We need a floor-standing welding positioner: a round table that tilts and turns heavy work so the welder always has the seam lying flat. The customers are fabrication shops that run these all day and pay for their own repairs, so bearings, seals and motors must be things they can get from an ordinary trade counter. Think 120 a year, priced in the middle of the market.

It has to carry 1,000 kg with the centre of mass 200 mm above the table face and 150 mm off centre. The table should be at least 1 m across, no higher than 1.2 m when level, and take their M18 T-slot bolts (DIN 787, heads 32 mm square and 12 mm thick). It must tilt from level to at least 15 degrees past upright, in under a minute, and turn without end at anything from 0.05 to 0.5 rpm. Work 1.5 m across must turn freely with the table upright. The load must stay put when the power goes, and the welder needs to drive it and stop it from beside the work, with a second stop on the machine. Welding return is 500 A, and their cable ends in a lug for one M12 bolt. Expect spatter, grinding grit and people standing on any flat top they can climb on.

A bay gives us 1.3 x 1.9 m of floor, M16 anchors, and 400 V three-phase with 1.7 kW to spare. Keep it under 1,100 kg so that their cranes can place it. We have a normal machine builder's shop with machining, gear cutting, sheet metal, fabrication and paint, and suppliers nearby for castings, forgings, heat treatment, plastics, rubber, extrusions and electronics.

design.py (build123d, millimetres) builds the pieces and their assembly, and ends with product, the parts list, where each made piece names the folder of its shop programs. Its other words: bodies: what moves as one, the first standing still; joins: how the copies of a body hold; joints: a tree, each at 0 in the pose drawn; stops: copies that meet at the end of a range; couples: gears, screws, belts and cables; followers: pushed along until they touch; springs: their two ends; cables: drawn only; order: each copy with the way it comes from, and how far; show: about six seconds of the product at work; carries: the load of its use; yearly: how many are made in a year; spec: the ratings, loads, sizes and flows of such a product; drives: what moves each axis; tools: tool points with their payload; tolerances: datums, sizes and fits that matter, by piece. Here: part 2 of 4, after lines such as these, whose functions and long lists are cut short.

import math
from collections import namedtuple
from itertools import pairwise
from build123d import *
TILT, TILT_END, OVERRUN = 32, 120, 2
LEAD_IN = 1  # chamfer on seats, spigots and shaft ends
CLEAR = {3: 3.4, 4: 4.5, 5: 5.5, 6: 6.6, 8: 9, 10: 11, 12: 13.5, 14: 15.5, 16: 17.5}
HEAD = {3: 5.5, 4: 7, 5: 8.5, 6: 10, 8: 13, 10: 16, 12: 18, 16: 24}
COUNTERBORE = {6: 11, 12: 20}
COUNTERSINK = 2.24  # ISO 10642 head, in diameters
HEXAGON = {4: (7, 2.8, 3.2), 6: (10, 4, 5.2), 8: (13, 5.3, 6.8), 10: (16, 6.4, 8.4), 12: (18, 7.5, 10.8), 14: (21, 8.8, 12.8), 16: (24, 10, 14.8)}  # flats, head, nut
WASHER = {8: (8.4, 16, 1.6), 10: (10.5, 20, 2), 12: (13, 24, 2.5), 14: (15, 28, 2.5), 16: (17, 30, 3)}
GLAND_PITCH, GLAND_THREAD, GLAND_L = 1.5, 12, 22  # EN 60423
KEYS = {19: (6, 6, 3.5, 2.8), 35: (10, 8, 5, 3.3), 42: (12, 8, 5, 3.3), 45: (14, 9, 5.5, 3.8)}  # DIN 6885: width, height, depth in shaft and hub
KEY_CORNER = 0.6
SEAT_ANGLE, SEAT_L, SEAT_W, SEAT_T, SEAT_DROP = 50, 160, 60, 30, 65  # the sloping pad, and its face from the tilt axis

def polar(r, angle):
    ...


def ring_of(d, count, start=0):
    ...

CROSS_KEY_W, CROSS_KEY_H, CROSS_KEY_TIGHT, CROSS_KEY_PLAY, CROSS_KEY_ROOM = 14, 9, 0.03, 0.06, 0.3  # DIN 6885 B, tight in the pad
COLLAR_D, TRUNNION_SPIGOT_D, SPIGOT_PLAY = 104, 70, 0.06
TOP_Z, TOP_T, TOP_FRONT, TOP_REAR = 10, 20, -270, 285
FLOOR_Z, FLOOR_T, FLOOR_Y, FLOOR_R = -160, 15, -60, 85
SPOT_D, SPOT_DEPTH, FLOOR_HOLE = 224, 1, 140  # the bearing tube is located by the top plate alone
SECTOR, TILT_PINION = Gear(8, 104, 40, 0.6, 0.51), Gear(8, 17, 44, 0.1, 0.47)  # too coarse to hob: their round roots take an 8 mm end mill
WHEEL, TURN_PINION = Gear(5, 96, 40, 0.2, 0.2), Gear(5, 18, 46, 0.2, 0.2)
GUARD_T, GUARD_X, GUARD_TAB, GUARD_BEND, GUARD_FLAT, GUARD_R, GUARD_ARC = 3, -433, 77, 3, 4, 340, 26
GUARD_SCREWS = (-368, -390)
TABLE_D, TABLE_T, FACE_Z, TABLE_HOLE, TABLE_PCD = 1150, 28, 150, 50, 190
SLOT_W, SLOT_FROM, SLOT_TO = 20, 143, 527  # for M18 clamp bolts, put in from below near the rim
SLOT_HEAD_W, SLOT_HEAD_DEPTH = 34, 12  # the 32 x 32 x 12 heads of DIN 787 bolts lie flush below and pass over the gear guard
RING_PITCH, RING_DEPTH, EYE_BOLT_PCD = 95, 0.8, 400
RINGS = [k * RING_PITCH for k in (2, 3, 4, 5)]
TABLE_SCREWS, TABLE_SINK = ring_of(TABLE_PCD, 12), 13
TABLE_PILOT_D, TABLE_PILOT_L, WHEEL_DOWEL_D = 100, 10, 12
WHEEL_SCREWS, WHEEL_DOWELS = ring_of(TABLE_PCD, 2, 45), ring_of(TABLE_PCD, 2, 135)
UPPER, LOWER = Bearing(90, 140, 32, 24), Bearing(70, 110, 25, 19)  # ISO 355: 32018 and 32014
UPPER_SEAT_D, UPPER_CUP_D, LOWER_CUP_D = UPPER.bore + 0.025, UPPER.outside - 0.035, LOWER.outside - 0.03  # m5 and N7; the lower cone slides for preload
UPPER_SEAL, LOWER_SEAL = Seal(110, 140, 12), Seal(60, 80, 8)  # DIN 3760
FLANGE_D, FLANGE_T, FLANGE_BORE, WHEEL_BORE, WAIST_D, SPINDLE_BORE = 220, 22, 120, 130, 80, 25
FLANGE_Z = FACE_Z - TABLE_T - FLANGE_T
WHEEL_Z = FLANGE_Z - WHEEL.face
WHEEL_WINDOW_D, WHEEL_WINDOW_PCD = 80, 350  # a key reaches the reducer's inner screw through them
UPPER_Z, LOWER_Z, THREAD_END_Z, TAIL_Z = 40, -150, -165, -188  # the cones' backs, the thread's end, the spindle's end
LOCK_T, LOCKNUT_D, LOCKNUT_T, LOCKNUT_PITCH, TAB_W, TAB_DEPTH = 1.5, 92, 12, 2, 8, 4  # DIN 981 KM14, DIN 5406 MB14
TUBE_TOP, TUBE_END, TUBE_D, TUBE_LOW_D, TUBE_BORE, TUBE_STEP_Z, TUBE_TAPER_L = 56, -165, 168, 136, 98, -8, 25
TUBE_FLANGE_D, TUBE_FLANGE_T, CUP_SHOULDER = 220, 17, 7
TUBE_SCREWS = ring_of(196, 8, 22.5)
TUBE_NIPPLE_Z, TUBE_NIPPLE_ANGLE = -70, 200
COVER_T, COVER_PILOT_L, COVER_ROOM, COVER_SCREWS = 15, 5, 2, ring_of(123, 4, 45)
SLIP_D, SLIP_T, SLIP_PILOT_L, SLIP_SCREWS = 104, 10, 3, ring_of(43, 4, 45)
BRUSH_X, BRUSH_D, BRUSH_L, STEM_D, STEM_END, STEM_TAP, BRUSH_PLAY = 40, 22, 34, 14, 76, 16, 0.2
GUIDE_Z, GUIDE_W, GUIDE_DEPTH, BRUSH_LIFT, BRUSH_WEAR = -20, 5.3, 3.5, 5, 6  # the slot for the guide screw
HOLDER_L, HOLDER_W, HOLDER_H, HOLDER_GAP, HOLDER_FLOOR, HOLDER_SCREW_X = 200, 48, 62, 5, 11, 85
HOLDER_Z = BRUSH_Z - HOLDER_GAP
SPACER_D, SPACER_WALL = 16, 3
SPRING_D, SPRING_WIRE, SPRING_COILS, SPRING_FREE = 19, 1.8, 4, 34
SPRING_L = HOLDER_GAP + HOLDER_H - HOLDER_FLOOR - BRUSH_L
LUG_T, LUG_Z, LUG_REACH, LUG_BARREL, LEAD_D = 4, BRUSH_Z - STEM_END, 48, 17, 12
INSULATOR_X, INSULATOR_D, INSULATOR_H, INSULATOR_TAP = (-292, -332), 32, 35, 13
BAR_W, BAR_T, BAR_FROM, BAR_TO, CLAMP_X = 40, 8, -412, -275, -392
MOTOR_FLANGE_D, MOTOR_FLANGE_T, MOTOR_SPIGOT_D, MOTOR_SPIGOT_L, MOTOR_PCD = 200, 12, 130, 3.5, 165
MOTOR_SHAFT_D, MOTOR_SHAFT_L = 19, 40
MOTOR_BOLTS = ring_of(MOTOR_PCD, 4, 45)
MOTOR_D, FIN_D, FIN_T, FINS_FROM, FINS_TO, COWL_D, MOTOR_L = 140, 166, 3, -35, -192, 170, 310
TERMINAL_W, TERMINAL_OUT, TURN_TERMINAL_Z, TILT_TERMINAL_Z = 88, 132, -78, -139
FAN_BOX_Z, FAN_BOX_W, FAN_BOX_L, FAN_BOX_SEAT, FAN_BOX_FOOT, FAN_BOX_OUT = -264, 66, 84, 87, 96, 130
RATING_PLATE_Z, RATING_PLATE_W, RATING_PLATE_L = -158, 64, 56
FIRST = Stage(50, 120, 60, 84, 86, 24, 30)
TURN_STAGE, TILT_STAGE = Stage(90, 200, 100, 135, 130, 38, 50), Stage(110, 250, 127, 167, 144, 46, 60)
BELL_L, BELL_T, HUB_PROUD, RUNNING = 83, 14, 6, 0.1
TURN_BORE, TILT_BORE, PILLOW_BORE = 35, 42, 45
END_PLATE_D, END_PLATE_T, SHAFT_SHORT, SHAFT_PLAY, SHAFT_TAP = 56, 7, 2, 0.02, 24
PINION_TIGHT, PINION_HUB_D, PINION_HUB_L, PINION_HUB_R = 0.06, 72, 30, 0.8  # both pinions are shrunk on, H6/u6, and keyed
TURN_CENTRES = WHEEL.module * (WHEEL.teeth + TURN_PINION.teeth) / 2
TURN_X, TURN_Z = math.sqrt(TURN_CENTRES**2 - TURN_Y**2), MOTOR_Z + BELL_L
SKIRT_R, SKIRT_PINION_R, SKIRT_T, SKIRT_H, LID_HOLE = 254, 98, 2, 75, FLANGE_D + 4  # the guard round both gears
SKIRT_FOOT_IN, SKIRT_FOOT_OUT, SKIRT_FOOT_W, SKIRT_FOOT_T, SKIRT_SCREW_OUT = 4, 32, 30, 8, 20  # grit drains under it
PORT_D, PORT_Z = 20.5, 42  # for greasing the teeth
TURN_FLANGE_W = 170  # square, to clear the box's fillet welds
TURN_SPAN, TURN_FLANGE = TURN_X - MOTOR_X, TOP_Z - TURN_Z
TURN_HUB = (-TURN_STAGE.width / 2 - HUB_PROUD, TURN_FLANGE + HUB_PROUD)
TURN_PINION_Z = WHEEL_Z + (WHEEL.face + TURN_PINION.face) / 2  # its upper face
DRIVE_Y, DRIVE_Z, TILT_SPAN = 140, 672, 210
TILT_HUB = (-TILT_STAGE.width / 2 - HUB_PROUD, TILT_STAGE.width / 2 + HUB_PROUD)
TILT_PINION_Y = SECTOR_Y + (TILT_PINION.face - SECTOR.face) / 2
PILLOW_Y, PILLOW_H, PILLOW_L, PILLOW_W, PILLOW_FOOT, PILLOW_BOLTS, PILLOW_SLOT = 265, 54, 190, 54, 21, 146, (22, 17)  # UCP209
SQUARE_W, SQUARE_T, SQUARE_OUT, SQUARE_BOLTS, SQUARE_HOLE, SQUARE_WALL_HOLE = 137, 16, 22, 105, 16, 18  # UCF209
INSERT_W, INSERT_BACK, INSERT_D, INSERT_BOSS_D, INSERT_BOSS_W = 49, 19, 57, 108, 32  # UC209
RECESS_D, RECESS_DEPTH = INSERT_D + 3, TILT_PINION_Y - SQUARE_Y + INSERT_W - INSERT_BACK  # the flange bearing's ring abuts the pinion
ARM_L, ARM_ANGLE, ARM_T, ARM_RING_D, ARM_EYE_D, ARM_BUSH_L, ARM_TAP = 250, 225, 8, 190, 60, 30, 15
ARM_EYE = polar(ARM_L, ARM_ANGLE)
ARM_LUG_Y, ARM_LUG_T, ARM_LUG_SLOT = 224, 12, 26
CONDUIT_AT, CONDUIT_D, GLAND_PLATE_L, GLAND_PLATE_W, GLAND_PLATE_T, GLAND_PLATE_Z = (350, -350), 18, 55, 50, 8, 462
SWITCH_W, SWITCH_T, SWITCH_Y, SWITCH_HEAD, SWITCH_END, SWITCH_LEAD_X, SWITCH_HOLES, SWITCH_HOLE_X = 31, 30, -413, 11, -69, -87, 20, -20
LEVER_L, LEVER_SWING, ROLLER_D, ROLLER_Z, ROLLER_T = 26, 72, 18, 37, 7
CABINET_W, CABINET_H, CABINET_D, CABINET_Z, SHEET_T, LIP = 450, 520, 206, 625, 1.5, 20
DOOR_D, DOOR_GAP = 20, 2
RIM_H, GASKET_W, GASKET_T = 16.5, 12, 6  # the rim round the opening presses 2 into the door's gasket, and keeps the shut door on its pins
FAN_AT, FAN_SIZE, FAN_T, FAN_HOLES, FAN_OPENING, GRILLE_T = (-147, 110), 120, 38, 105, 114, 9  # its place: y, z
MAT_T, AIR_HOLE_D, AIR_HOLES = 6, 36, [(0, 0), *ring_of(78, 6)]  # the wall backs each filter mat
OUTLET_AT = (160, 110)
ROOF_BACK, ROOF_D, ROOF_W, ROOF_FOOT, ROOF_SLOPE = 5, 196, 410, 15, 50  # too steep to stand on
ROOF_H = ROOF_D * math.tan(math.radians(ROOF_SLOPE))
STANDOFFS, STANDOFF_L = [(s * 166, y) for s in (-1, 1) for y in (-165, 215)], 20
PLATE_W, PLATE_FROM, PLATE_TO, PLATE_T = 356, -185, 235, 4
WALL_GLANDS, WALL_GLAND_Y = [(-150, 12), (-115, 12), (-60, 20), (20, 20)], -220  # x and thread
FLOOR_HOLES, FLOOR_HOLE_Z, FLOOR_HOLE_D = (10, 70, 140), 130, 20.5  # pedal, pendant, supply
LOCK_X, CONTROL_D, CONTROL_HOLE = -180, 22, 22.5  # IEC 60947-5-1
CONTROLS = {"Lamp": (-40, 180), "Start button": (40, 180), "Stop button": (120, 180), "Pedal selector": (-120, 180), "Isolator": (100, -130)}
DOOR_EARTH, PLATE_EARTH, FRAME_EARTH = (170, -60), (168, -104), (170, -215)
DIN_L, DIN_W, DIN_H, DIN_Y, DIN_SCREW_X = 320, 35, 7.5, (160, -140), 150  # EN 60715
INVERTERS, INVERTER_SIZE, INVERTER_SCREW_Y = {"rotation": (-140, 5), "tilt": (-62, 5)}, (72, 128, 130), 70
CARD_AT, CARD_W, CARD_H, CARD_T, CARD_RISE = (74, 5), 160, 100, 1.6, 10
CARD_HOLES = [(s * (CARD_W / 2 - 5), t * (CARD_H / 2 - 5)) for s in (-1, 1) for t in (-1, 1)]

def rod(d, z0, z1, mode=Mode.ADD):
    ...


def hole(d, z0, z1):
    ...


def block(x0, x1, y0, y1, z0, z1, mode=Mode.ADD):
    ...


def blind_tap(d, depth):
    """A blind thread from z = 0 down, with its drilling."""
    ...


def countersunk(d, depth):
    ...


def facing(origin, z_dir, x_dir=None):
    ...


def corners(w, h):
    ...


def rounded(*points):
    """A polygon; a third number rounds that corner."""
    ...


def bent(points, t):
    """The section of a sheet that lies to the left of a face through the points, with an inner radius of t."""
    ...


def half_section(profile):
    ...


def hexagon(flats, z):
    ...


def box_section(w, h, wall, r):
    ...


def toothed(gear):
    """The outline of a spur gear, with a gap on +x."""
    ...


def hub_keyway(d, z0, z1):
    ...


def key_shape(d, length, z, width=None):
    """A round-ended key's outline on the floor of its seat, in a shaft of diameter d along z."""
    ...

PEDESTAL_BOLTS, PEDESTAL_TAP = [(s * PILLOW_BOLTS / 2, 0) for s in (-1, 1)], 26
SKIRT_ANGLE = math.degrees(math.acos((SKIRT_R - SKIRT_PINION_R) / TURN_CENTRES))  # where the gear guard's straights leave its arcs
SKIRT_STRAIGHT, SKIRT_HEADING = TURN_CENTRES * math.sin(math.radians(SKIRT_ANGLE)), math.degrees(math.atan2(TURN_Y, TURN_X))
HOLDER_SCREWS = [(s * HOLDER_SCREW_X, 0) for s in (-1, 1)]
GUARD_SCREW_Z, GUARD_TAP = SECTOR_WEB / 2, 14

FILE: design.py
def make_sector_guard():
    with BuildPart() as guard:
        with BuildSketch():
            with BuildLine():
                tab = Line((GUARD_X + GUARD_TAB, 0), (GUARD_X + GUARD_BEND, 0))
                bend = JernArc(tab @ 1, tab % 1, GUARD_BEND, 90)
                flat = PolarLine(bend @ 1, GUARD_FLAT, -90)
                JernArc(flat @ 1, flat % 1, GUARD_R, GUARD_ARC)
                tab = Line((GUARD_X + GUARD_TAB, GUARD_T), (GUARD_X + GUARD_BEND, GUARD_T))
                bend = JernArc(tab @ 1, tab % 1, GUARD_BEND + GUARD_T, 90)
                flat = PolarLine(bend @ 1, GUARD_FLAT, -90)
                roll = JernArc(flat @ 1, flat % 1, GUARD_R + GUARD_T, GUARD_ARC)
                PolarLine(roll @ 1, GUARD_T, GUARD_ARC)
                PolarLine(tab @ 0, GUARD_T, -90)
            make_face()
        extrude(amount=SECTOR.face, dir=(0, 0, 1))
        with Locations(*[facing((x, 0, GUARD_SCREW_Z), (0, 1, 0)) for x in GUARD_SCREWS]):
            hole(CLEAR[6], 0, GUARD_T)
    return guard.part


def pinion(gear, bore, recess=0):
    length = gear.face + PINION_HUB_L
    with BuildPart() as wheel:
        extrude(toothed(gear), gear.face, dir=(0, 0, 1))
        rod(PINION_HUB_D, gear.face, length)
        fillet(wheel.edges().filter_by(GeomType.CIRCLE).filter_by(lambda e: abs(e.radius - PINION_HUB_D / 2) < 0.01).sort_by(Axis.Z)[0], PINION_HUB_R)
        hole(bore, 0, length)
        if recess:
            hole(RECESS_D, 0, recess)
            fillet(wheel.edges().filter_by(GeomType.CIRCLE).filter_by(lambda e: abs(e.radius - RECESS_D / 2) < 0.01).sort_by(Axis.Z)[-1], PINION_HUB_R)
        chamfer(wheel.edges().filter_by(GeomType.CIRCLE).filter_by(lambda e: abs(e.radius - bore / 2) < 0.01), LEAD_IN)
        hub_keyway(bore, 0, length)
    return wheel.part


def make_tilt_pinion():
    return pinion(TILT_PINION, PILLOW_BORE, RECESS_DEPTH)


def make_rotation_pinion():
    return pinion(TURN_PINION, TURN_BORE)


# Pinion shafts: z runs from the pinion's outer face. Steps are (diameter, z of its far end), keys (diameter, length, z).
Shaft = namedtuple("Shaft", "start steps keys")
TILT_SHAFT = Shaft(RECESS_DEPTH - INSERT_W + SHAFT_SHORT,
                   [(PILLOW_BORE - SHAFT_PLAY, RECESS_DEPTH + LEAD_IN), (PILLOW_BORE + PINION_TIGHT, TILT_PINION.face + PINION_HUB_L), (54, TILT_PINION_Y - PILLOW_Y - INSERT_BACK),
                    (PILLOW_BORE - SHAFT_PLAY, TILT_PINION_Y - DRIVE_Y + TILT_HUB[0]), (TILT_BORE - SHAFT_PLAY, TILT_PINION_Y - DRIVE_Y + TILT_HUB[1] - SHAFT_SHORT)],
                   [(PILLOW_BORE, 63, 39), (TILT_BORE, 140, TILT_PINION_Y - DRIVE_Y)])
TURN_SHAFT = Shaft(SHAFT_SHORT,
                   [(TURN_BORE + PINION_TIGHT, TURN_PINION.face + PINION_HUB_L), (45, TURN_PINION_Z - TURN_Z - TURN_HUB[1]),
                    (TURN_BORE - SHAFT_PLAY, TURN_PINION_Z - TURN_Z - TURN_HUB[0] - SHAFT_SHORT)],
                   [(TURN_BORE, 70, 39), (TURN_BORE, 110, TURN_PINION_Z - TURN_Z)])


def shaft_profile(shaft):
    starts = [shaft.start, *(z for _, z in shaft.steps)]
    points = [p for (d, z1), z0 in zip(shaft.steps, starts) for p in ((d, z0), (d, z1))]
    return [(0, starts[0]), (*points[0], LEAD_IN), *points[1:-1], (*points[-1], LEAD_IN), (0, starts[-1])]


def pinion_shaft(shaft):
    with BuildPart() as part:
        revolve(half_section(shaft_profile(shaft)))
        for d, length, z in shaft.keys:
            extrude(key_shape(d, length, z), KEYS[d][1], mode=Mode.SUBTRACT)
        with Locations(facing((0, 0, shaft.start), (0, 0, -1)), Pos(Z=shaft.steps[-1][1])):
            blind_tap(8, SHAFT_TAP)
    return part.part


def make_tilt_shaft():
    return pinion_shaft(TILT_SHAFT)


def make_rotation_shaft():
    return pinion_shaft(TURN_SHAFT)


END_PLATE = [(0, 0), (END_PLATE_D, 0), (END_PLATE_D, END_PLATE_T, LEAD_IN), (0, END_PLATE_T)]


def make_end_plate():
    with BuildPart() as plate:
        revolve(half_section(END_PLATE))
        with Locations((0, 0, END_PLATE_T)):
            countersunk(8, END_PLATE_T)
    return plate.part


# Rotation joint

EYE_BOLTS, TABLE_DOWEL_DEPTH = ring_of(EYE_BOLT_PCD, 4, 45), 10


def make_table():
    with BuildPart() as table:
        rod(TABLE_D, -TABLE_T, 0)
        hole(TABLE_HOLE, 0, -TABLE_T)
        hole(TABLE_PILOT_D, -TABLE_T, TABLE_PILOT_L - TABLE_T)
        rims = table.edges().filter_by(GeomType.CIRCLE).group_by(Axis.Z)
        chamfer(rims[0] + rims[-1], LEAD_IN)
        for r in RINGS:  # for centring the work by eye
            revolve(Plane.XZ * rounded((r - RING_DEPTH, 0), (r, -RING_DEPTH), (r + RING_DEPTH, 0)), mode=Mode.SUBTRACT)
        for width, height in ((SLOT_W, TABLE_T), (SLOT_HEAD_W, SLOT_HEAD_DEPTH)):
            with BuildSketch(Plane.XY.offset(-TABLE_T)):
                with PolarLocations((SLOT_FROM + SLOT_TO) / 2, 4):
                    SlotCenterToCenter(SLOT_TO - SLOT_FROM - SLOT_W, width)
            extrude(amount=height, mode=Mode.SUBTRACT)
        with Locations(*TABLE_SCREWS):
            hole(CLEAR[12], 0, -TABLE_T)
            hole(COUNTERBORE[12], 0, -TABLE_SINK)
        with Locations(*EYE_BOLTS):
            hole(12, 0, -TABLE_T)
        with Locations(*WHEEL_DOWELS):
            hole(WHEEL_DOWEL_D + 0.2, -TABLE_T, TABLE_DOWEL_DEPTH - TABLE_T)
    return table.part


SPINDLE_TOP, FLANGE_TOP = FLANGE_Z + FLANGE_T + TABLE_PILOT_L - 1, FLANGE_Z + FLANGE_T
SPINDLE = [(SPINDLE_BORE, TAIL_Z), (LOWER_SEAL.bore, TAIL_Z, LEAD_IN), (LOWER_SEAL.bore, THREAD_END_Z), (LOWER.bore, THREAD_END_Z, 1.5),
           (LOWER.bore, LOWER_Z + LOWER.width + 10), (WAIST_D, LOWER_Z + LOWER.width + 20), (WAIST_D, UPPER_Z - UPPER.width - 12),
           (UPPER.bore - 4, UPPER_Z - UPPER.width - 6), (UPPER.bore - 4, UPPER_Z - UPPER.width - 2), (UPPER_SEAT_D, UPPER_Z - UPPER.width - 2, LEAD_IN),
           (UPPER_SEAT_D, UPPER_Z), (UPPER_SEAL.bore, UPPER_Z, LEAD_IN), (UPPER_SEAL.bore, WHEEL_Z + 1),
           (WHEEL_BORE - SPIGOT_PLAY, WHEEL_Z + 1, LEAD_IN), (WHEEL_BORE - SPIGOT_PLAY, FLANGE_Z), (FLANGE_BORE - SPIGOT_PLAY, FLANGE_Z),
           (FLANGE_BORE - SPIGOT_PLAY, FLANGE_TOP - 1), (TABLE_PILOT_D - SPIGOT_PLAY, FLANGE_TOP - 1), (TABLE_PILOT_D - SPIGOT_PLAY, SPINDLE_TOP, LEAD_IN), (SPINDLE_BORE, SPINDLE_TOP)]
TAB_SLOT_Z, SLIP_TAP = LOWER_Z + 2, 14


def make_spindle():
    with BuildPart() as spindle:
        revolve(half_section(SPINDLE))
        with BuildSketch(Plane.YZ.offset(LOWER.bore / 2 - TAB_DEPTH)):  # for the lock washer's tab
            SlotCenterPoint((0, THREAD_END_Z), (0, TAB_SLOT_Z), TAB_W)
        extrude(amount=TAB_DEPTH, mode=Mode.SUBTRACT)
        with Locations(*[facing((x, y, TAIL_Z), (0, 0, -1)) for x, y in SLIP_SCREWS]):
            blind_tap(5, SLIP_TAP)
    return spindle.part


WELD_BEVEL = 7  # the weld lies 10 clear of the table's pilot, and is ground flush
FLANGE = [(FLANGE_BORE, FLANGE_Z, LEAD_IN), (FLANGE_D, FLANGE_Z, LEAD_IN), (FLANGE_D, FLANGE_TOP, LEAD_IN), (FLANGE_BORE, FLANGE_TOP, WELD_BEVEL)]


def make_spindle_flange():
    with BuildPart() as flange:
        revolve(half_section(FLANGE))
        with Locations(*TABLE_SCREWS):
            hole(CLEAR[12], FLANGE_Z, FLANGE_TOP)
        with Locations(*[(x, y, FLANGE_TOP) for x, y in WHEEL_SCREWS]):
            countersunk(8, FLANGE_T)
        with Locations(*WHEEL_DOWELS):
            hole(WHEEL_DOWEL_D, FLANGE_Z, FLANGE_TOP)
    return flange.part


WHEEL_WINDOWS = ring_of(WHEEL_WINDOW_PCD, 8, 22.5)


def make_gear_wheel():
    with BuildPart() as wheel:
        extrude(toothed(WHEEL), WHEEL.face, dir=(0, 0, 1))
        hole(WHEEL_BORE, 0, WHEEL.face)
        chamfer(wheel.edges().filter_by(GeomType.CIRCLE).group_by(Axis.Z)[-1].sort_by(SortBy.RADIUS)[0], LEAD_IN)
        for places, d in ((WHEEL_WINDOWS, WHEEL_WINDOW_D), (TABLE_SCREWS, 12), (WHEEL_SCREWS, 8), (WHEEL_DOWELS, WHEEL_DOWEL_D)):
            with Locations(*places):
                hole(d, 0, WHEEL.face)
    return wheel.part


def skirt_outline(t):
    (x, y), (u, v) = polar(SKIRT_R + t, SKIRT_ANGLE), polar(SKIRT_PINION_R + t, SKIRT_ANGLE)
    with BuildSketch() as outline:
        with BuildLine():
            ThreePointArc((x, y), (-SKIRT_R - t, 0), (x, -y))
            ThreePointArc((TURN_CENTRES + u, -v), (TURN_CENTRES + SKIRT_PINION_R + t, 0), (TURN_CENTRES + u, v))
            for s in (-1, 1):
                Line((x, s * y), (TURN_CENTRES + u, s * v))
        make_face()
    return outline.sketch


PORT = Rot(Z=SKIRT_ANGLE) * facing((SKIRT_R + SKIRT_T, -SKIRT_STRAIGHT / 2, PORT_Z), (1, 0, 0))


def make_gear_guard():
    with BuildPart() as guard:
        extrude(skirt_outline(SKIRT_T), SKIRT_H, dir=(0, 0, 1))
        extrude(skirt_outline(0), SKIRT_H, dir=(0, 0, 1), mode=Mode.SUBTRACT)
        with Locations(PORT):
            hole(PORT_D, 0, -SKIRT_T)
    return guard.part


def make_guard_lid():
    with BuildPart() as lid:
        extrude(skirt_outline(SKIRT_T), SKIRT_T, dir=(0, 0, 1))
        hole(LID_HOLE, 0, SKIRT_T)
    return lid.part


def make_guard_foot():
    with BuildPart() as foot:
        block(-SKIRT_FOOT_IN, SKIRT_FOOT_OUT, -SKIRT_FOOT_W / 2, SKIRT_FOOT_W / 2, 0, SKIRT_FOOT_T)
        with Locations((SKIRT_SCREW_OUT, 0)):
            hole(CLEAR[6], 0, SKIRT_FOOT_T)
    return foot.part


TUBE_SEAT_Z, UPPER_CUP_Z, LOWER_CUP_Z, COVER_TAP = TOP_Z + TOP_T - SPOT_DEPTH, UPPER_Z - UPPER.width, LOWER_Z + LOWER.width, 14
BEARING_TUBE = [(LOWER_CUP_D, TUBE_END, LEAD_IN), (TUBE_LOW_D - SPIGOT_PLAY, TUBE_END, LEAD_IN), (TUBE_LOW_D - SPIGOT_PLAY, TUBE_STEP_Z - TUBE_TAPER_L),
                (TUBE_D - SPIGOT_PLAY, TUBE_STEP_Z), (TUBE_D - SPIGOT_PLAY, TUBE_SEAT_Z), (TUBE_FLANGE_D, TUBE_SEAT_Z, LEAD_IN),
                (TUBE_FLANGE_D, TUBE_SEAT_Z + TUBE_FLANGE_T, LEAD_IN), (TUBE_D, TUBE_SEAT_Z + TUBE_FLANGE_T), (TUBE_D, TUBE_TOP, LEAD_IN),
                (UPPER_CUP_D, TUBE_TOP, LEAD_IN), (UPPER_CUP_D, UPPER_CUP_Z), (UPPER.outside - 2 * CUP_SHOULDER, UPPER_CUP_Z),
                (UPPER.outside - 2 * CUP_SHOULDER, TUBE_STEP_Z), (TUBE_BORE, TUBE_STEP_Z - TUBE_TAPER_L), (TUBE_BORE, LOWER_CUP_Z), (LOWER_CUP_D, LOWER_CUP_Z)]
TUBE_NIPPLE_SEAT = facing((*polar(TUBE_LOW_D / 2, TUBE_NIPPLE_ANGLE), TUBE_NIPPLE_Z), (*polar(1, TUBE_NIPPLE_ANGLE), 0))


def make_bearing_tube():
    with BuildPart() as tube:
        revolve(half_section(BEARING_TUBE))
        with Locations(*TUBE_SCREWS):
            hole(CLEAR[10], TUBE_SEAT_Z, TUBE_SEAT_Z + TUBE_FLANGE_T)
        with Locations(*[facing((x, y, TUBE_END), (0, 0, -1)) for x, y in COVER_SCREWS]):
            blind_tap(6, COVER_TAP)
        with Locations(TUBE_NIPPLE_SEAT):
            hole(6, 0, -TUBE_LOW_D / 4)
    return tube.part


BEARING_COVER = [(LOWER_SEAL.outside, -COVER_T, LEAD_IN), (TUBE_LOW_D, -COVER_T, LEAD_IN), (TUBE_LOW_D, 0), (LOWER_CUP_D - SPIGOT_PLAY, 0),
                 (LOWER_CUP_D - SPIGOT_PLAY, COVER_PILOT_L, LEAD_IN), (TUBE_BORE, COVER_PILOT_L), (TUBE_BORE, -COVER_ROOM), (LOWER_SEAL.bore + 6, -COVER_ROOM),
                 (LOWER_SEAL.bore + 6, LOWER_SEAL.width - COVER_T), (LOWER_SEAL.outside, LOWER_SEAL.width - COVER_T)]


def make_bearing_cover():
    with BuildPart() as cover:
        revolve(half_section(BEARING_COVER))
        with Locations(*COVER_SCREWS):
            hole(CLEAR[6], 0, -COVER_T)
    return cover.part


# Welding return

SLIP_RING = [(SPINDLE_BORE, -SLIP_T), (SLIP_D, -SLIP_T, LEAD_IN / 2), (SLIP_D, SLIP_PILOT_L, LEAD_IN / 2), (LOWER_SEAL.bore + 0.2, SLIP_PILOT_L, LEAD_IN / 2),
             (LOWER_SEAL.bore + 0.2, 0), (SPINDLE_BORE, 0)]


def make_slip_ring():
    with BuildPart() as ring:
        revolve(half_section(SLIP_RING))
        with Locations(*[facing((x, y, -SLIP_T), (0, 0, -1)) for x, y in SLIP_SCREWS]):
            countersunk(5, SLIP_T)
    return ring.part


BRUSH = [(0, -STEM_END), (STEM_D, -STEM_END, LEAD_IN / 2), (STEM_D, -BRUSH_L),
         (BRUSH_D - BRUSH_PLAY, -BRUSH_L, LEAD_IN / 2), (BRUSH_D - BRUSH_PLAY, 0, LEAD_IN), (0, 0)]
GUIDE_SLOT = (GUIDE_Z - BRUSH_WEAR, GUIDE_Z + BRUSH_LIFT - (GUIDE_W - 5) / 2)


def make_brush():
    with BuildPart() as brush:
        revolve(half_section(BRUSH))
        with BuildSketch(Plane.XZ.offset(GUIDE_DEPTH - BRUSH_D / 2)):
            SlotCenterPoint((0, sum(GUIDE_SLOT) / 2), (0, GUIDE_SLOT[1]), GUIDE_W)
        extrude(amount=-GUIDE_DEPTH, mode=Mode.SUBTRACT)
        with Locations(facing((0, 0, -STEM_END), (0, 0, -1))):
            blind_tap(8, STEM_TAP)
    return brush.part


BRUSHES = [(s * BRUSH_X, 0) for s in (-1, 1)]


def make_brush_holder():
    with BuildPart() as holder:
        block(-HOLDER_L / 2, HOLDER_L / 2, -HOLDER_W / 2, HOLDER_W / 2, -HOLDER_H, 0)
        hole(SPINDLE_BORE, 0, -HOLDER_H)  # what falls down the spindle passes through
        with Locations(*BRUSHES):
            hole(BRUSH_D, 0, HOLDER_FLOOR - HOLDER_H)
            hole(STEM_D + 0.5, 0, -HOLDER_H)
            with Locations(facing((0, 0, GUIDE_Z + HOLDER_GAP), (0, 1, 0))):
                hole(5, 0, HOLDER_W / 2)
        with Locations(*HOLDER_SCREWS):
            hole(CLEAR[8], 0, -HOLDER_H)
    return holder.part


def make_spacer():
    with BuildPart() as spacer:
        rod(SPACER_D, 0, FLOOR_Z - HOLDER_Z)
        hole(SPACER_D - 2 * SPACER_WALL, 0, FLOOR_Z - HOLDER_Z)
    return spacer.part


def make_brush_spring():
    with BuildPart() as spring:
        rod(SPRING_D, 0, SPRING_L)
        hole(SPRING_D - 2 * SPRING_WIRE, 0, SPRING_L)
    return spring.part


def make_terminal_bar():
    with BuildPart() as bar:
        block(BAR_FROM, BAR_TO, -BAR_W / 2, BAR_W / 2, 0, BAR_T)
        with Locations(*[(x, 0) for x in INSULATOR_X]):
            hole(CLEAR[10], 0, BAR_T)
        with Locations((CLAMP_X, 0)):
            hole(CLEAR[12], 0, BAR_T)
    return bar.part


# Cabinet

FAN_SIDES = [facing((s * CABINET_W / 2, *at), (s, 0, 0), (0, 0, 1)) for s, at in ((-1, FAN_AT), (1, OUTLET_AT))]
FAN_SCREWS, GLAND_ROOM = corners(FAN_HOLES, FAN_HOLES), 1.5


RIM_X, RIM_Y, RIM_TOP = CABINET_W / 2 - LIP, CABINET_H / 2 - LIP, CABINET_D + RIM_H


def make_cabinet_shell():
    half = [(CABINET_W / 2, 0), (CABINET_W / 2, CABINET_D), (RIM_X, CABINET_D), (RIM_X, RIM_TOP)]
    section = bent([*((-x, z) for x, z in half[::-1]), *half], SHEET_T)
    with BuildPart() as shell:
        extrude(Plane.XZ * section, CABINET_H / 2, both=True)
        for s in (-1, 1):  # the rims end where those of top and bottom meet them
            block(-RIM_X - SHEET_T, RIM_X + SHEET_T, s * RIM_Y, s * CABINET_H / 2, CABINET_D - SHEET_T, RIM_TOP, Mode.SUBTRACT)
        with Locations(*STANDOFFS, FRAME_EARTH):
            hole(CLEAR[8], 0, SHEET_T)
        for x, thread in WALL_GLANDS:
            with Locations((x, WALL_GLAND_Y)):
                hole(thread + GLAND_ROOM, 0, SHEET_T)
        with Locations(*FAN_SIDES):
            with Locations(*AIR_HOLES):
                hole(AIR_HOLE_D, 0, -SHEET_T)
            with Locations(*FAN_SCREWS):
                hole(CLEAR[4], 0, -SHEET_T)
    return shell.part


END_PLAY_SHEET = 0.1
END_W, END_BACK = CABINET_W - 2 * (SHEET_T + END_PLAY_SHEET), SHEET_T + END_PLAY_SHEET
END_LIP_W, END_RIM_W = (2 * (RIM_X + s * SHEET_T - END_PLAY_SHEET) for s in (1, -1))


def cabinet_end(holes):
    """Its outer face is z = 0; y runs from the cabinet's back to the lip."""
    with BuildPart() as end:
        extrude(Plane.YZ * bent([(END_BACK, 0), (CABINET_D, 0), (CABINET_D, LIP), (RIM_TOP, LIP)], SHEET_T), END_LIP_W / 2, both=True)
        for s in (-1, 1):
            block(s * END_RIM_W / 2, s * END_LIP_W / 2, CABINET_D - SHEET_T, RIM_TOP, LIP - SHEET_T, LIP + SHEET_T, Mode.SUBTRACT)
        extrude(rounded((-END_W / 2, END_BACK, SHEET_T), (END_W / 2, END_BACK, SHEET_T), (END_W / 2, CABINET_D - 2 * SHEET_T), (-END_W / 2, CABINET_D - 2 * SHEET_T)), SHEET_T)
        for place in holes:
            with Locations(place):
                hole(FLOOR_HOLE_D, 0, SHEET_T)
    return end.part


BOTTOM_HOLES = [(-x, FLOOR_HOLE_Z) for x in FLOOR_HOLES]


def make_cabinet_top():
    return cabinet_end([])


def make_cabinet_bottom():
    return cabinet_end(BOTTOM_HOLES)


def make_cabinet_roof():
    """It stands on z = 0, with its upright back at x = 0."""
    with BuildPart() as roof:
        extrude(Plane.XZ * bent([(ROOF_D - ROOF_FOOT, 0), (ROOF_D, 0), (0, ROOF_H), (0, 0)], SHEET_T), ROOF_W / 2, both=True)
    return roof.part


def make_roof_end():
    with BuildPart() as end:
        extrude(Plane.XZ * rounded((0, 0), (ROOF_D, 0, 2 * SHEET_T), (0, ROOF_H, 2 * SHEET_T)), SHEET_T / 2, both=True)
    return end.part


DOOR_HOLES = [*CONTROLS.values(), (LOCK_X, 0)]


def make_door():
    """Its outer face is z = 0."""
    with BuildPart() as door:
        for plane, across, along in ((Plane.XZ, CABINET_W / 2, CABINET_H / 2), (Plane.YZ, CABINET_H / 2, CABINET_W / 2)):
            section = bent([(across, -DOOR_D), (across, 0), (-across, 0), (-across, -DOOR_D)], SHEET_T)
            extrude(plane * section, along - 2 * SHEET_T, both=True)
        with Locations(*DOOR_HOLES):
            hole(CONTROL_HOLE, 0, -SHEET_T)
        with Locations(DOOR_EARTH):
            hole(CLEAR[6], 0, -SHEET_T)
    return door.part


DIN_SCREWS = [(s * DIN_SCREW_X, y) for y in DIN_Y for s in (-1, 1)]
INVERTER_SCREWS = [(x, y + s * INVERTER_SCREW_Y) for x, y in INVERTERS.values() for s in (-1, 1)]
PLATE_SCREWS = DIN_SCREWS + INVERTER_SCREWS
CARD_SCREWS = [(CARD_AT[0] + x, CARD_AT[1] + y) for x, y in CARD_HOLES]


def make_backplate():
    with BuildPart() as plate:
        with BuildSketch():
            with Locations((0, (PLATE_FROM + PLATE_TO) / 2)):
                RectangleRounded(PLATE_W, PLATE_TO - PLATE_FROM, 5)
        extrude(amount=PLATE_T)
        for places, d in ((STANDOFFS, CLEAR[8]), (PLATE_SCREWS, 4), (CARD_SCREWS, 3), ([PLATE_EARTH], CLEAR[6])):
            with Locations(*places):
                hole(d, 0, PLATE_T)
    return plate.part


CARD_HOLE_D = 3.2


def make_logic_card():
    with BuildPart() as card:
        block(-CARD_W / 2, CARD_W / 2, -CARD_H / 2, CARD_H / 2, 0, CARD_T)
        with Locations(*CARD_HOLES):
            hole(CARD_HOLE_D, 0, CARD_T)
    return card.part


# Bought motors: the flange's face is z = 0, the terminal boxes lie toward -x

ROTOR_D, ROTOR_FROM, ROTOR_TO, ROTOR_JOURNAL, ROTOR_END = 74, -60, -150, 20, -225
GLAND_X = (FIN_D / 2 + TERMINAL_OUT) / 2 - 4
COWL_SCREWS = [facing((*polar(COWL_D / 2, a), FINS_TO - 7.5), (*polar(1, a), 0)) for a in (60, 120, 240, 300)]
COWL_THREAD = (MOTOR_D - COWL_D) / 2, (MOTOR_D - COWL_D) / 2 - 9
LEAD_X = -(FAN_BOX_FOOT + 10)
LEAD_ENTRIES = [facing((LEAD_X, 0, TURN_TERMINAL_Z - TERMINAL_W / 2 + 3), (0, 0, -1)), Pos(LEAD_X, 0, FAN_BOX_Z + FAN_BOX_L / 2)]


def conduit_entry(terminal_z):
    return facing((-GLAND_X, TERMINAL_W / 2 + 3, terminal_z), (0, 1, 0), (-polar(1, TILT)[1], 0, -polar(1, TILT)[0]))

def make_stator(terminal_z):
    fins = [middle + 8 * k for middle in (-90, 0, 90) for k in range(-4, 5)]
    with BuildPart() as stator:
        rod(MOTOR_SPIGOT_D, 0, MOTOR_SPIGOT_L)
        rod(MOTOR_FLANGE_D, 0, -MOTOR_FLANGE_T)
        rod(MOTOR_D - 16, 0, FINS_FROM)
        with BuildSketch(Plane.XY.offset(FINS_FROM)):
            Circle(MOTOR_D / 2)
            with Locations(*[Location(polar(FIN_D / 2 - 10, a), a) for a in fins]):
                Rectangle(20, FIN_T)
            with Locations((-FIN_D / 4, 0)):
                RectangleRounded(FIN_D / 2 - 8, TERMINAL_W, 6)
        extrude(amount=FINS_TO - FINS_FROM)
        rod(MOTOR_D, FINS_TO, FINS_TO - 12)
        with BuildSketch(Plane.YZ.offset(-MOTOR_D / 2)):
            with Locations((0, terminal_z)):
                RectangleRounded(TERMINAL_W - 6, TERMINAL_W - 6, 10)
        extrude(amount=MOTOR_D / 2 - TERMINAL_OUT + 14)
        with BuildSketch(Plane.YZ.offset(14 - TERMINAL_OUT)):  # the lid
            with Locations((0, terminal_z)):
                RectangleRounded(TERMINAL_W, TERMINAL_W, 10)
        extrude(amount=-14, taper=15)
        with Locations(facing((-TERMINAL_OUT, 0, terminal_z), (-1, 0, 0), (0, 1, 0))):
            with Locations(*corners(TERMINAL_W - 24, TERMINAL_W - 24)):
                rod(7, 0, 2)
        with Locations(*MOTOR_BOLTS):
            hole(12, 0, -MOTOR_FLANGE_T)
        with Locations(*COWL_SCREWS):
            hole(4, 0, COWL_THREAD[1])
        hole(ROTOR_JOURNAL + RUNNING, MOTOR_SPIGOT_L, FINS_TO - 12)
        hole(ROTOR_D + 0.6, ROTOR_FROM, ROTOR_TO)
        hole(MOTOR_D - 30, ROTOR_FROM, ROTOR_FROM + 30)
        hole(MOTOR_D - 30, ROTOR_TO, ROTOR_TO - 30)
        with Locations(conduit_entry(terminal_z)):
            rod(30, 0, -6)
            if terminal_z == TURN_TERMINAL_Z:
                hole(20, 0, -GLAND_THREAD - 2)
        with Locations(facing((-GLAND_X, 3 - TERMINAL_W / 2, terminal_z), (0, -1, 0))):
            if terminal_z == TILT_TERMINAL_Z:
                rod(24, 0, 20)
        if terminal_z == TURN_TERMINAL_Z:
            with Locations(LEAD_ENTRIES[0]):
                hole(16, 0, -GLAND_THREAD - 2)
    return stator.part


def make_rotor():
    key = make_key(MOTOR_SHAFT_D, 32, MOTOR_SHAFT_L / 2)
    with BuildPart() as rotor:
        rod(MOTOR_SHAFT_D, 0, MOTOR_SHAFT_L)
        add(key)
        rod(ROTOR_JOURNAL, 0, ROTOR_END)
        rod(ROTOR_JOURNAL + 8, ROTOR_FROM + 30 - RUNNING, ROTOR_TO - 30 + RUNNING)
        rod(ROTOR_D, ROTOR_FROM, ROTOR_TO)
    return rotor.part


def make_cowl(brake):
    """The cowl with what it hides: a spring-applied brake, or a fan with a motor of its own."""
    start, r = FINS_TO - 3, COWL_D / 2
    with BuildPart() as room:
        rod(COWL_D - 4, start, 2 - MOTOR_L)
        fillet(room.edges().sort_by(Axis.Z)[0], 10)
    with BuildPart() as cowl:
        rod(COWL_D, start, -MOTOR_L)
        fillet(cowl.edges().sort_by(Axis.Z)[0], 12)
        add(room.part, mode=Mode.SUBTRACT)
        with Locations(*COWL_SCREWS):
            rod(8, -1, MOTOR_D / 2 - r)
            hole(CLEAR[4], 0, MOTOR_D / 2 - r)
        with GridLocations(16, 16, 7, 7):
            block(-6, 6, -6, 6, -MOTOR_L, 2 - MOTOR_L, Mode.SUBTRACT)
        if brake:
            rod(MOTOR_D - 14, FINS_TO - 12, -250)
            block(1 - r, r - 1, -8, 8, -240, -250)
            hole(ROTOR_JOURNAL + 1, start, -250)
        else:
            rod(52, -240, 2 - MOTOR_L)
            with Locations(*[Location((*polar(46, a), -255), (0, 0, a)) * Rot(X=35) for a in range(0, 360, 72)]):
                Box(46, 30, 2)
            with PolarLocations(r - 19, 4):  # heads of the screws that hold the fan
                rod(7, -MOTOR_L, -MOTOR_L - 2.5)
            extrude(fan_box_outline(r - 8), r - 8 - FAN_BOX_SEAT)
    return cowl.part


def fan_box_outline(out):
    with BuildSketch(Plane.YZ.offset(-out)) as outline:
        with Locations((0, FAN_BOX_Z)):
            RectangleRounded(FAN_BOX_W, FAN_BOX_L, 6)
    return outline.sketch


def make_fan_box_gasket():
    with BuildPart() as gasket:
        extrude(fan_box_outline(FAN_BOX_SEAT), FAN_BOX_SEAT - FAN_BOX_FOOT)
    return gasket.part


def make_fan_box():
    """The fan's terminal box has a sloping lid with a rim and four screws."""
    top, bottom = FAN_BOX_Z + FAN_BOX_L / 2, FAN_BOX_Z - FAN_BOX_L / 2
    brow, toe = Vector(-FAN_BOX_OUT, 0, top - 8), Vector(-FAN_BOX_FOOT - 4, 0, bottom)
    slope = Plane((brow + toe) / 2, x_dir=(0, 1, 0), z_dir=(brow - toe).cross(Vector(0, 1, 0)))
    length = (brow - toe).length
    with BuildPart() as box:
        side = rounded((-FAN_BOX_FOOT, top), (-FAN_BOX_OUT, top), (brow.X, brow.Z), (toe.X, toe.Z), (-FAN_BOX_FOOT, bottom))
        extrude(Plane.XZ * side, FAN_BOX_W / 2, both=True)
        with BuildSketch(slope):
            RectangleRounded(FAN_BOX_W + 4, length, 5)
        extrude(amount=4)
        with BuildSketch(slope.offset(4)):
            RectangleRounded(FAN_BOX_W - 8, length - 10, 14)
        extrude(amount=10, taper=35)
        with Locations(slope.offset(4)):
            with Locations(*corners(FAN_BOX_W - 5, length - 9)):
                rod(6, 0, 2)
        with Locations(LEAD_ENTRIES[1]):
            hole(16, 0, -GLAND_THREAD - 2)
    return box.part


def make_rating_plate():
    with BuildPart() as plate:
        with BuildSketch(Plane.YZ.offset(4 - FIN_D / 2)):
            with Locations((0, RATING_PLATE_Z)):
                RectangleRounded(RATING_PLATE_W, RATING_PLATE_L, 3)
        extrude(amount=-1)
        with Locations(facing((3 - FIN_D / 2, 0, RATING_PLATE_Z), (-1, 0, 0), (0, 1, 0))):
            with Locations(*corners(RATING_PLATE_W - 8, RATING_PLATE_L - 8)):
                rod(4, 0, 1)
    return plate.part


ELBOW_OUT, ELBOW_L, ELBOW_BORE = 22, 38, 15


def make_conduit_elbow():
    with BuildPart() as elbow:
        extrude(hexagon(27, 0), 6)
        rod(20, 0, -GLAND_THREAD)
        rod(26, 0, ELBOW_OUT)
        with Locations((0, 0, ELBOW_OUT)):
            Sphere(13)
        with Locations(facing((0, 0, ELBOW_OUT), (1, 0, 0))):
            rod(26, 0, ELBOW_L)
            hole(CONDUIT_D + 0.5, ELBOW_L - 20, ELBOW_L)
            hole(ELBOW_BORE, 0, ELBOW_L)
        hole(ELBOW_BORE, -GLAND_THREAD, ELBOW_OUT + ELBOW_BORE / 2 + 1)
    return elbow.part


# Bought double worm reducers: z is the output axis, the last worm lies along x; their teeth are left out

def wheel_d(stage):
    return 2 * stage.centres - stage.worm_d - 1


def chamber(stage):
    """Half the oil room's length along the wheel's axis, and along the worm's."""
    return stage.width / 2 - 18, stage.length / 2 - 25


def on_worm(stage):
    return facing((0, stage.centres, 0), (1, 0, 0), (0, 1, 0))


def stage_body(stage):
    x, r = stage.length / 2, stage.wheel_side / 2
    with BuildPart() as body:
        outline = rounded((-x, -stage.wheel_side, r), (x, -stage.wheel_side, r), (x, stage.worm_side, 6), (-x, stage.worm_side, 6))
        extrude(outline, stage.width / 2 - 6, both=True)
        rod(1.5 * stage.wheel_side, -stage.width / 2, stage.width / 2)
        with Locations(*[(0, y) for y in range(int(0.8 * stage.wheel_side), stage.worm_side - 16, 12)]):  # cooling ribs
            block(8 - x, x - 8, 0, 4, -stage.width / 2, stage.width / 2)
    return body.part


def stage_room(stage):
    across, along = chamber(stage)
    with BuildPart() as room:
        rod(wheel_d(stage) + 12, -across, across)
        with Locations(on_worm(stage)):
            rod(stage.worm_d + 18, -along, along)
    return room.part


TURN_FIRST = facing((-TURN_SPAN, TURN_STAGE.centres, 0), (1, 0, 0), (0, 0, 1))
TILT_FIRST = facing((-TILT_SPAN, TILT_STAGE.centres, 0), (1, 0, 0), (0, -1, 0))
INPUT = facing((-BELL_L, FIRST.centres, 0), (1, 0, 0), (0, 0, 1))  # the motor's face, on the first stage


def reducer_case(stage, span, first, hub, *mount):
    bodies, rooms = [stage_body(stage), first * stage_body(FIRST)], [stage_room(stage), first * stage_room(FIRST)]
    with BuildPart() as case:
        add([*bodies, *mount])
        with Locations(on_worm(stage)):
            rod(78, -span, 0)
            hole(FIRST.hub_d + RUNNING, -span - FIRST.width / 2 + 5, stage.length / 2 - 5)
        with Locations(first * INPUT):
            rod(MOTOR_FLANGE_D, 0, BELL_T)
            rod(66, 0, BELL_L - 40)
            hole(MOTOR_SPIGOT_D, 0, MOTOR_SPIGOT_L + 0.5)
            hole(FIRST.hub_d + RUNNING, 0, BELL_L + FIRST.length / 2 - 5)
            with Locations(*MOTOR_BOLTS):
                hole(10, 0, BELL_T)
        add(rooms, mode=Mode.SUBTRACT)
        hole(stage.hub_d + RUNNING, *hub)
    return case.part


def make_rotation_case():
    with BuildPart() as flange:
        rod(MOTOR_SPIGOT_D - SPIGOT_PLAY, 0, TURN_FLANGE + 4)
        with BuildSketch(Plane.XY.offset(TURN_FLANGE)):
            RectangleRounded(TURN_FLANGE_W, TURN_FLANGE_W, 26)
        extrude(amount=-BELL_T)
        with Locations(*MOTOR_BOLTS):
            hole(10, TURN_FLANGE - BELL_T, TURN_FLANGE)
    return reducer_case(TURN_STAGE, TURN_SPAN, TURN_FIRST, TURN_HUB, flange.part)


ARM_SEAT = -TILT_STAGE.width / 2


def make_tilt_case():
    body = reducer_case(TILT_STAGE, TILT_SPAN, TILT_FIRST, TILT_HUB)
    with BuildPart() as case:
        add(body)
        with Locations(*MOTOR_BOLTS):
            hole(10, ARM_SEAT, ARM_SEAT + ARM_TAP)
    return case.part


def make_torque_arm():
    """With the rubber bush in its eye, which lets the reducer follow the shaft."""
    bush = DRIVE_Y - ARM_LUG_Y
    with BuildPart() as arm:
        with BuildSketch(Plane.XY.offset(ARM_SEAT)):
            Circle(ARM_RING_D / 2)
            with Locations(Rot(Z=ARM_ANGLE) * Pos(X=ARM_L / 2) * Rot(Z=-90)):
                Trapezoid(0.8 * ARM_RING_D, ARM_L, math.degrees(math.atan2(2 * ARM_L, 0.8 * ARM_RING_D - ARM_EYE_D + 4)))
            Circle(MOTOR_SPIGOT_D / 2, mode=Mode.SUBTRACT)
            with Locations(*MOTOR_BOLTS):
                Circle(CLEAR[10] / 2, mode=Mode.SUBTRACT)
        extrude(amount=-ARM_T)
        with Locations(ARM_EYE):
            rod(ARM_EYE_D, bush + 2, bush + ARM_BUSH_L - 2)
            rod(WASHER[16][1], bush, bush + ARM_BUSH_L)
            hole(16.5, bush, bush + ARM_BUSH_L)
    return arm.part


def make_input_worm():
    along = chamber(FIRST)[1] - RUNNING
    with BuildPart() as worm:
        rod(FIRST.worm_d, 6, BELL_L + along)
        for way, end in ((-1, 6), (1, BELL_L + FIRST.length / 2 - 8)):
            rod(FIRST.hub_d, BELL_L + way * along, end)
            rod(FIRST.hub_d + 8, BELL_L + way * along, BELL_L + way * (along - 5))
        hole(MOTOR_SHAFT_D, 0, MOTOR_SHAFT_L + 2)
        hub_keyway(MOTOR_SHAFT_D, 0, MOTOR_SHAFT_L + 2)
    return worm.part


def make_middle_shaft(stage, span):
    along = chamber(stage)[1] - RUNNING
    with BuildPart() as shaft:
        rod(FIRST.hub_d, -span - FIRST.width / 2 + 8, stage.length / 2 - 8)
        rod(wheel_d(FIRST), -span - 11, -span + 11)
        rod(stage.worm_d, -along, along)
    return shaft.part


def make_output_wheel(stage, hub, bore):
    across = chamber(stage)[0] - RUNNING
    with BuildPart() as wheel:
        rod(stage.hub_d, *hub)
        rod(stage.hub_d + 24, -across, across)
        rod(wheel_d(stage), -0.4 * stage.worm_d, 0.4 * stage.worm_d)
        hole(bore, *hub)
        hub_keyway(bore, *hub)
    return wheel.part


# Bought bearings and seals

def raceway(bearing):
    """The cup's bore at its back and at its front."""
    return bearing.outside - 0.42 * (bearing.outside - bearing.bore), bearing.outside - 0.14 * (bearing.outside - bearing.bore)


def make_cup(bearing):
    """Its back is z = 0; the cone lies above."""
    back, front = raceway(bearing)
    with BuildPart() as cup:
        revolve(half_section([(back, 0), (bearing.outside, 0, LEAD_IN), (bearing.outside, bearing.cup), (front, bearing.cup)]))
    return cup.part


def make_cone(bearing):
    """With its rollers and cage as one ring."""
    back, front = (d - RUNNING for d in raceway(bearing))
    rib = (bearing.bore + back) / 2
    with BuildPart() as cone:
        revolve(half_section([(bearing.bore, 0.5), (rib, 0.5), (back + (front - back) * 2 / bearing.cup, 2), (front, bearing.cup),
                              (back - 6, bearing.width), (bearing.bore, bearing.width, LEAD_IN)]))
    return cone.part


def make_seal(seal):
    with BuildPart() as ring:
        revolve(half_section([(seal.bore, 0), (seal.outside, 0), (seal.outside, seal.width), (seal.outside - 5, seal.width), (seal.outside - 5, 2.5),
                              (seal.bore + 5, 2.5), (seal.bore + 5, seal.width - 2), (seal.bore, seal.width - 2)]))
    return ring.part


def make_lock_washer():
    with BuildPart() as washer:
        rod(LOCKNUT_D - 7, 0, LOCK_T)
        hole(LOWER.bore + 0.2, 0, LOCK_T)
        block(LOWER.bore / 2 - TAB_DEPTH + 0.5, LOWER.bore / 2 + 1, 0.2 - TAB_W / 2, TAB_W / 2 - 0.2, 0, LOCK_T)
        with PolarLocations(LOCKNUT_D / 2 - 2, 17):
            block(-3, 3, -3.5, 3.5, 0, LOCK_T)
        with Locations((LOCKNUT_D / 2 - 3, 0)):  # one tab is bent into a slot of the nut
            block(0, LOCK_T, -3.5, 3.5, 0, -LOCKNUT_T / 3)
            block(LOCK_T, 5, -3.5, 3.5, 0, LOCK_T, Mode.SUBTRACT)
    return washer.part


def make_locknut():
    with BuildPart() as nut:
        rod(LOCKNUT_D, 0, LOCKNUT_T)
        hole(LOWER.bore, 0, LOCKNUT_T)
        with PolarLocations(LOCKNUT_D / 2, 4):
            block(-3.5, 1, -TAB_W / 2, TAB_W / 2, 0, LOCKNUT_T, Mode.SUBTRACT)
    return nut.part


def insert_seat():
    hole(INSERT_D + RUNNING, -SQUARE_OUT, INSERT_BOSS_W / 2)
    hole(74, -9, 9)


def make_pillow_block():
    with BuildPart() as housing:
        rod(INSERT_BOSS_D, -INSERT_BOSS_W / 2, INSERT_BOSS_W / 2)
        block(-45, 45, -PILLOW_H, 0, -INSERT_BOSS_W / 2, INSERT_BOSS_W / 2)
        block(-PILLOW_L / 2, PILLOW_L / 2, -PILLOW_H, PILLOW_FOOT - PILLOW_H, -PILLOW_W / 2, PILLOW_W / 2)
        insert_seat()
        with BuildSketch(Plane.XZ.offset(PILLOW_H)):
            with Locations(*PEDESTAL_BOLTS):
                SlotOverall(*PILLOW_SLOT)
        extrude(amount=-PILLOW_FOOT, mode=Mode.SUBTRACT)
    return housing.part


def make_flange_bearing():
    with BuildPart() as housing:
        with BuildSketch(Plane.XY.offset(-SQUARE_OUT)):
            RectangleRounded(SQUARE_W, SQUARE_W, (SQUARE_W - SQUARE_BOLTS) / 2)
            with GridLocations(SQUARE_BOLTS, SQUARE_BOLTS, 2, 2):
                Circle(SQUARE_HOLE / 2, mode=Mode.SUBTRACT)
        extrude(amount=SQUARE_T)
        rod(INSERT_BOSS_D, -SQUARE_OUT, INSERT_BOSS_W / 2)
        insert_seat()
    return housing.part


INSERT_SCREW_L = 8
INSERT_SCREWS = [facing((*polar(PILLOW_BORE / 2 + INSERT_SCREW_L, a), INSERT_W - INSERT_BACK - 8), (*polar(1, a), 0)) for a in (0, 120)]


def make_insert_ring():
    with BuildPart() as ring:
        rod(INSERT_D, -INSERT_BACK, INSERT_W - INSERT_BACK)
        rod(74 - RUNNING, RUNNING - 9, 9 - RUNNING)
        hole(PILLOW_BORE, -INSERT_BACK, INSERT_W - INSERT_BACK)
        with Locations(*INSERT_SCREWS):
            hole(8, 0, -INSERT_SCREW_L - 2)
    return ring.part


# Standard fasteners

def make_key(d, length, z):
    with BuildPart() as key:
        extrude(key_shape(d, length, z), KEYS[d][1])
        chamfer(key.edges().group_by(Axis.X)[-1], KEY_CORNER)
    return key.part


def make_cross_key():
    with BuildPart() as key:
        Box(CROSS_KEY_W, SEAT_W, CROSS_KEY_H)
        chamfer(key.edges().filter_by(Axis.Y), KEY_CORNER)
    return key.part


def screw(d, length, head, top):
    """A shank under a turned head, with its hexagon socket."""
    with BuildPart() as part:
        revolve(half_section([(0, -length), (d, -length, min(0.6, 0.12 * d)), *head, (0, top)]))
        extrude(hexagon((0.8 if top == d else 0.6) * d, top), -(0.55 if top == d else 0.35) * d, mode=Mode.SUBTRACT)
    return part.part


def make_cap_screw(d, length):
    return screw(d, length, [(d, 0), (HEAD[d], 0), (HEAD[d], d, 0.1 * d)], d)


def make_button_screw(d, length):
    return screw(d, length, [(d, 0), (1.75 * d, 0), (1.75 * d, 0.1 * d), (1.4 * d, 0.35 * d), (0.8 * d, 0.55 * d)], 0.55 * d)


def make_countersunk_screw(d, length):
    return screw(d, length, [(d, (1 - COUNTERSINK) * d / 2), (COUNTERSINK * d, 0)], 0)


def make_set_screw(d, length):
    return screw(d, length, [(d, 0)], 0)


def make_bolt(d, length):
    with BuildPart() as bolt:
        revolve(half_section([(0, -length), (d, -length, 0.6), (d, 0), (0, 0)]))
        extrude(hexagon(HEXAGON[d][0], 0), HEXAGON[d][1])
    return bolt.part


def nut(d, flats, height):
    with BuildPart() as part:
        extrude(hexagon(flats, 0), height)
        hole(d, 0, height)
    return part.part


def make_nut(d):
    return nut(d, HEXAGON[d][0], HEXAGON[d][2])


def make_insert_nut(d):
    with BuildPart() as part:
        add(make_nut(d))
        rod(HEXAGON[d][0] - 0.4, 0, 1.25 * d)
        hole(d, 0, 1.25 * d)
    return part.part


def make_washer(d):
    bore, outside, t = WASHER[d]
    with BuildPart() as washer:
        rod(outside, 0, t)
        hole(bore, 0, t)
    return washer.part


def make_dowel(d, length):
    with BuildPart() as dowel:
        revolve(half_section([(0, 0), (d, 0, 0.1 * d), (d, length, 0.1 * d), (0, length)]))
    return dowel.part


def make_nipple():
    with BuildPart() as nipple:
        revolve(half_section([(2, -5), (6, -5), (6, 3), (4.5, 6), (6.5, 8), (6.5, 9), (4, 11), (2, 11)]))
        extrude(hexagon(7, 0), 3)
    return nipple.part


def make_standoff(d, flats, length, stud):
    with BuildPart() as standoff:
        extrude(hexagon(flats, 0), length)
        rod(d, 0, -stud)
        hole(d, length, length * 0.3)
    return standoff.part


# Bought electrical parts

def make_gland(thread, bore):
    with BuildPart() as gland:
        revolve(half_section([(bore, -GLAND_THREAD), (thread, -GLAND_THREAD), (thread, 0), (thread + 2, 0), (thread + 2, GLAND_L, 2), (bore, GLAND_L)]))
        for z, height in ((0, 4), (8, 8)):
            extrude(hexagon(thread + 4, z), height)
        hole(bore, 0, GLAND_L)
    return gland.part


def make_socket():
    with BuildPart() as socket:
        revolve(half_section([(0, -GLAND_THREAD - 6), (14, -GLAND_THREAD - 6), (14, -GLAND_THREAD), (20, -GLAND_THREAD), (20, 0), (26, 0), (26, 3), (20, 3), (20, 14), (16, 14), (16, 5), (0, 5)]))
        block(6.5, 9, -1, 1, 5, 14)  # the plug's key
    return socket.part


PLUG_END = 60


def make_pendant_plug():
    with BuildPart() as plug:
        revolve(half_section([(0, 5), (15.8, 5), (15.8, 14), (20, 14), (20, 4), (25, 4), (25, 22, 1), (21, 22), (21, 44), (15, PLUG_END), (0, PLUG_END)]))
        block(6.3, 9, -1.2, 1.2, 5, 14, Mode.SUBTRACT)
    return plug.part


def make_socket_cap():
    with BuildPart() as cap:
        revolve(half_section([(0, 14), (20, 14), (20, 4), (25, 4), (25, 16, 1), (0, 16)]))
    return cap.part


def make_blanking_plug():
    with BuildPart() as plug:
        extrude(hexagon(24, 0), 4)
        rod(20, 0, -GLAND_THREAD)
    return plug.part


def make_gland_nut():
    return nut(20, 26, 5)


def make_lug(d):
    with BuildPart() as lug:
        rod(24, 0, LUG_T)
        block(0, 24, -LUG_BARREL / 2, LUG_BARREL / 2, 0, LUG_T)
        with Locations(facing((0, 0, LUG_BARREL / 2), (1, 0, 0))):
            rod(LUG_BARREL, 20, LUG_REACH)
            hole(LEAD_D + 0.5, 26, LUG_REACH)
        hole(d + 0.5, 0, LUG_T)
    return lug.part


def make_insulator():
    with BuildPart() as insulator:
        rod(INSULATOR_D - 6, 0, INSULATOR_H)
        extrude(hexagon(INSULATOR_D - 2, 5), INSULATOR_H - 10)
        hole(10, 0, INSULATOR_TAP)
        hole(10, INSULATOR_H - INSULATOR_TAP, INSULATOR_H)
    return insulator.part


SWITCH_SCREWS = [(SWITCH_HOLE_X, s * SWITCH_HOLES / 2) for s in (-1, 1)]


def make_switch_body():
    """It lies on z = 0, with the lever's shaft on the z axis."""
    with BuildPart() as body:
        block(SWITCH_END, -SWITCH_HEAD, -SWITCH_W / 2, SWITCH_W / 2, 0, SWITCH_T)
        block(-SWITCH_HEAD, SWITCH_HEAD, -SWITCH_HEAD, SWITCH_HEAD, 4, SWITCH_T)
        with Locations(facing((0, 0, SWITCH_T / 2), (1, 0, 0))):
            rod(16, SWITCH_END, SWITCH_LEAD_X)
        hole(6 + RUNNING, 12, SWITCH_T)
        hole(9 + RUNNING, 12, 15)
        with Locations(*SWITCH_SCREWS):
            hole(4.3, 0, SWITCH_T)
    return body.part


def make_switch_lever():
    with BuildPart() as lever:
        rod(9, 12 + RUNNING, 15 - RUNNING)
        rod(6, 12 + RUNNING, ROLLER_Z)
        with BuildSketch(Plane.XY.offset(ROLLER_Z)):
            SlotCenterPoint((LEVER_L / 2, 0), (0, 0), 12)
        extrude(amount=-5)
        with Locations((LEVER_L, 0)):
            rod(ROLLER_D, ROLLER_Z, ROLLER_Z + ROLLER_T)
    return lever.part


def make_fan():
    with BuildPart() as fan:
        with BuildSketch():
            RectangleRounded(FAN_SIZE, FAN_SIZE, 6)
            Circle(FAN_OPENING / 2, mode=Mode.SUBTRACT)
        extrude(amount=-FAN_T)
        rod(50, -2, -FAN_T)
        with Locations(Rot(Z=45), Rot(Z=135)):
            block(-60, 60, -3, 3, -2, -5)
        with Locations(*[Location((*polar(38, a), -21), (0, 0, a)) * Rot(X=40) for a in range(0, 360, 72)]):
            Box(32, 30, 1.5)
        with Locations(*FAN_SCREWS):
            hole(4.4, 0, -FAN_T)
    return fan.part


def make_grille():
    with BuildPart() as grille:
        with BuildSketch():
            RectangleRounded(FAN_SIZE, FAN_SIZE, 6)
            for d in range(FAN_OPENING, 20, -14):
                Circle(d / 2, mode=Mode.SUBTRACT)
                Circle(d / 2 - 4.5)
            with Locations(Rot(Z=0), Rot(Z=60), Rot(Z=120)):
                Rectangle(FAN_OPENING + 2, 3)
        extrude(amount=GRILLE_T)
        hole(FAN_OPENING + 2, 0, MAT_T)
        with Locations(*[(x, y, GRILLE_T) for x, y in FAN_SCREWS]):
            countersunk(4, GRILLE_T)
    return grille.part


def make_filter_mat():
    with BuildPart() as mat:
        rod(FAN_OPENING + 2, 0, MAT_T)
    return mat.part


def make_door_gasket():
    with BuildPart() as gasket:
        extrude(box_section(2 * RIM_X - SHEET_T + GASKET_W, 2 * RIM_Y - SHEET_T + GASKET_W, GASKET_W, GASKET_W + 2), GASKET_T)
    return gasket.part
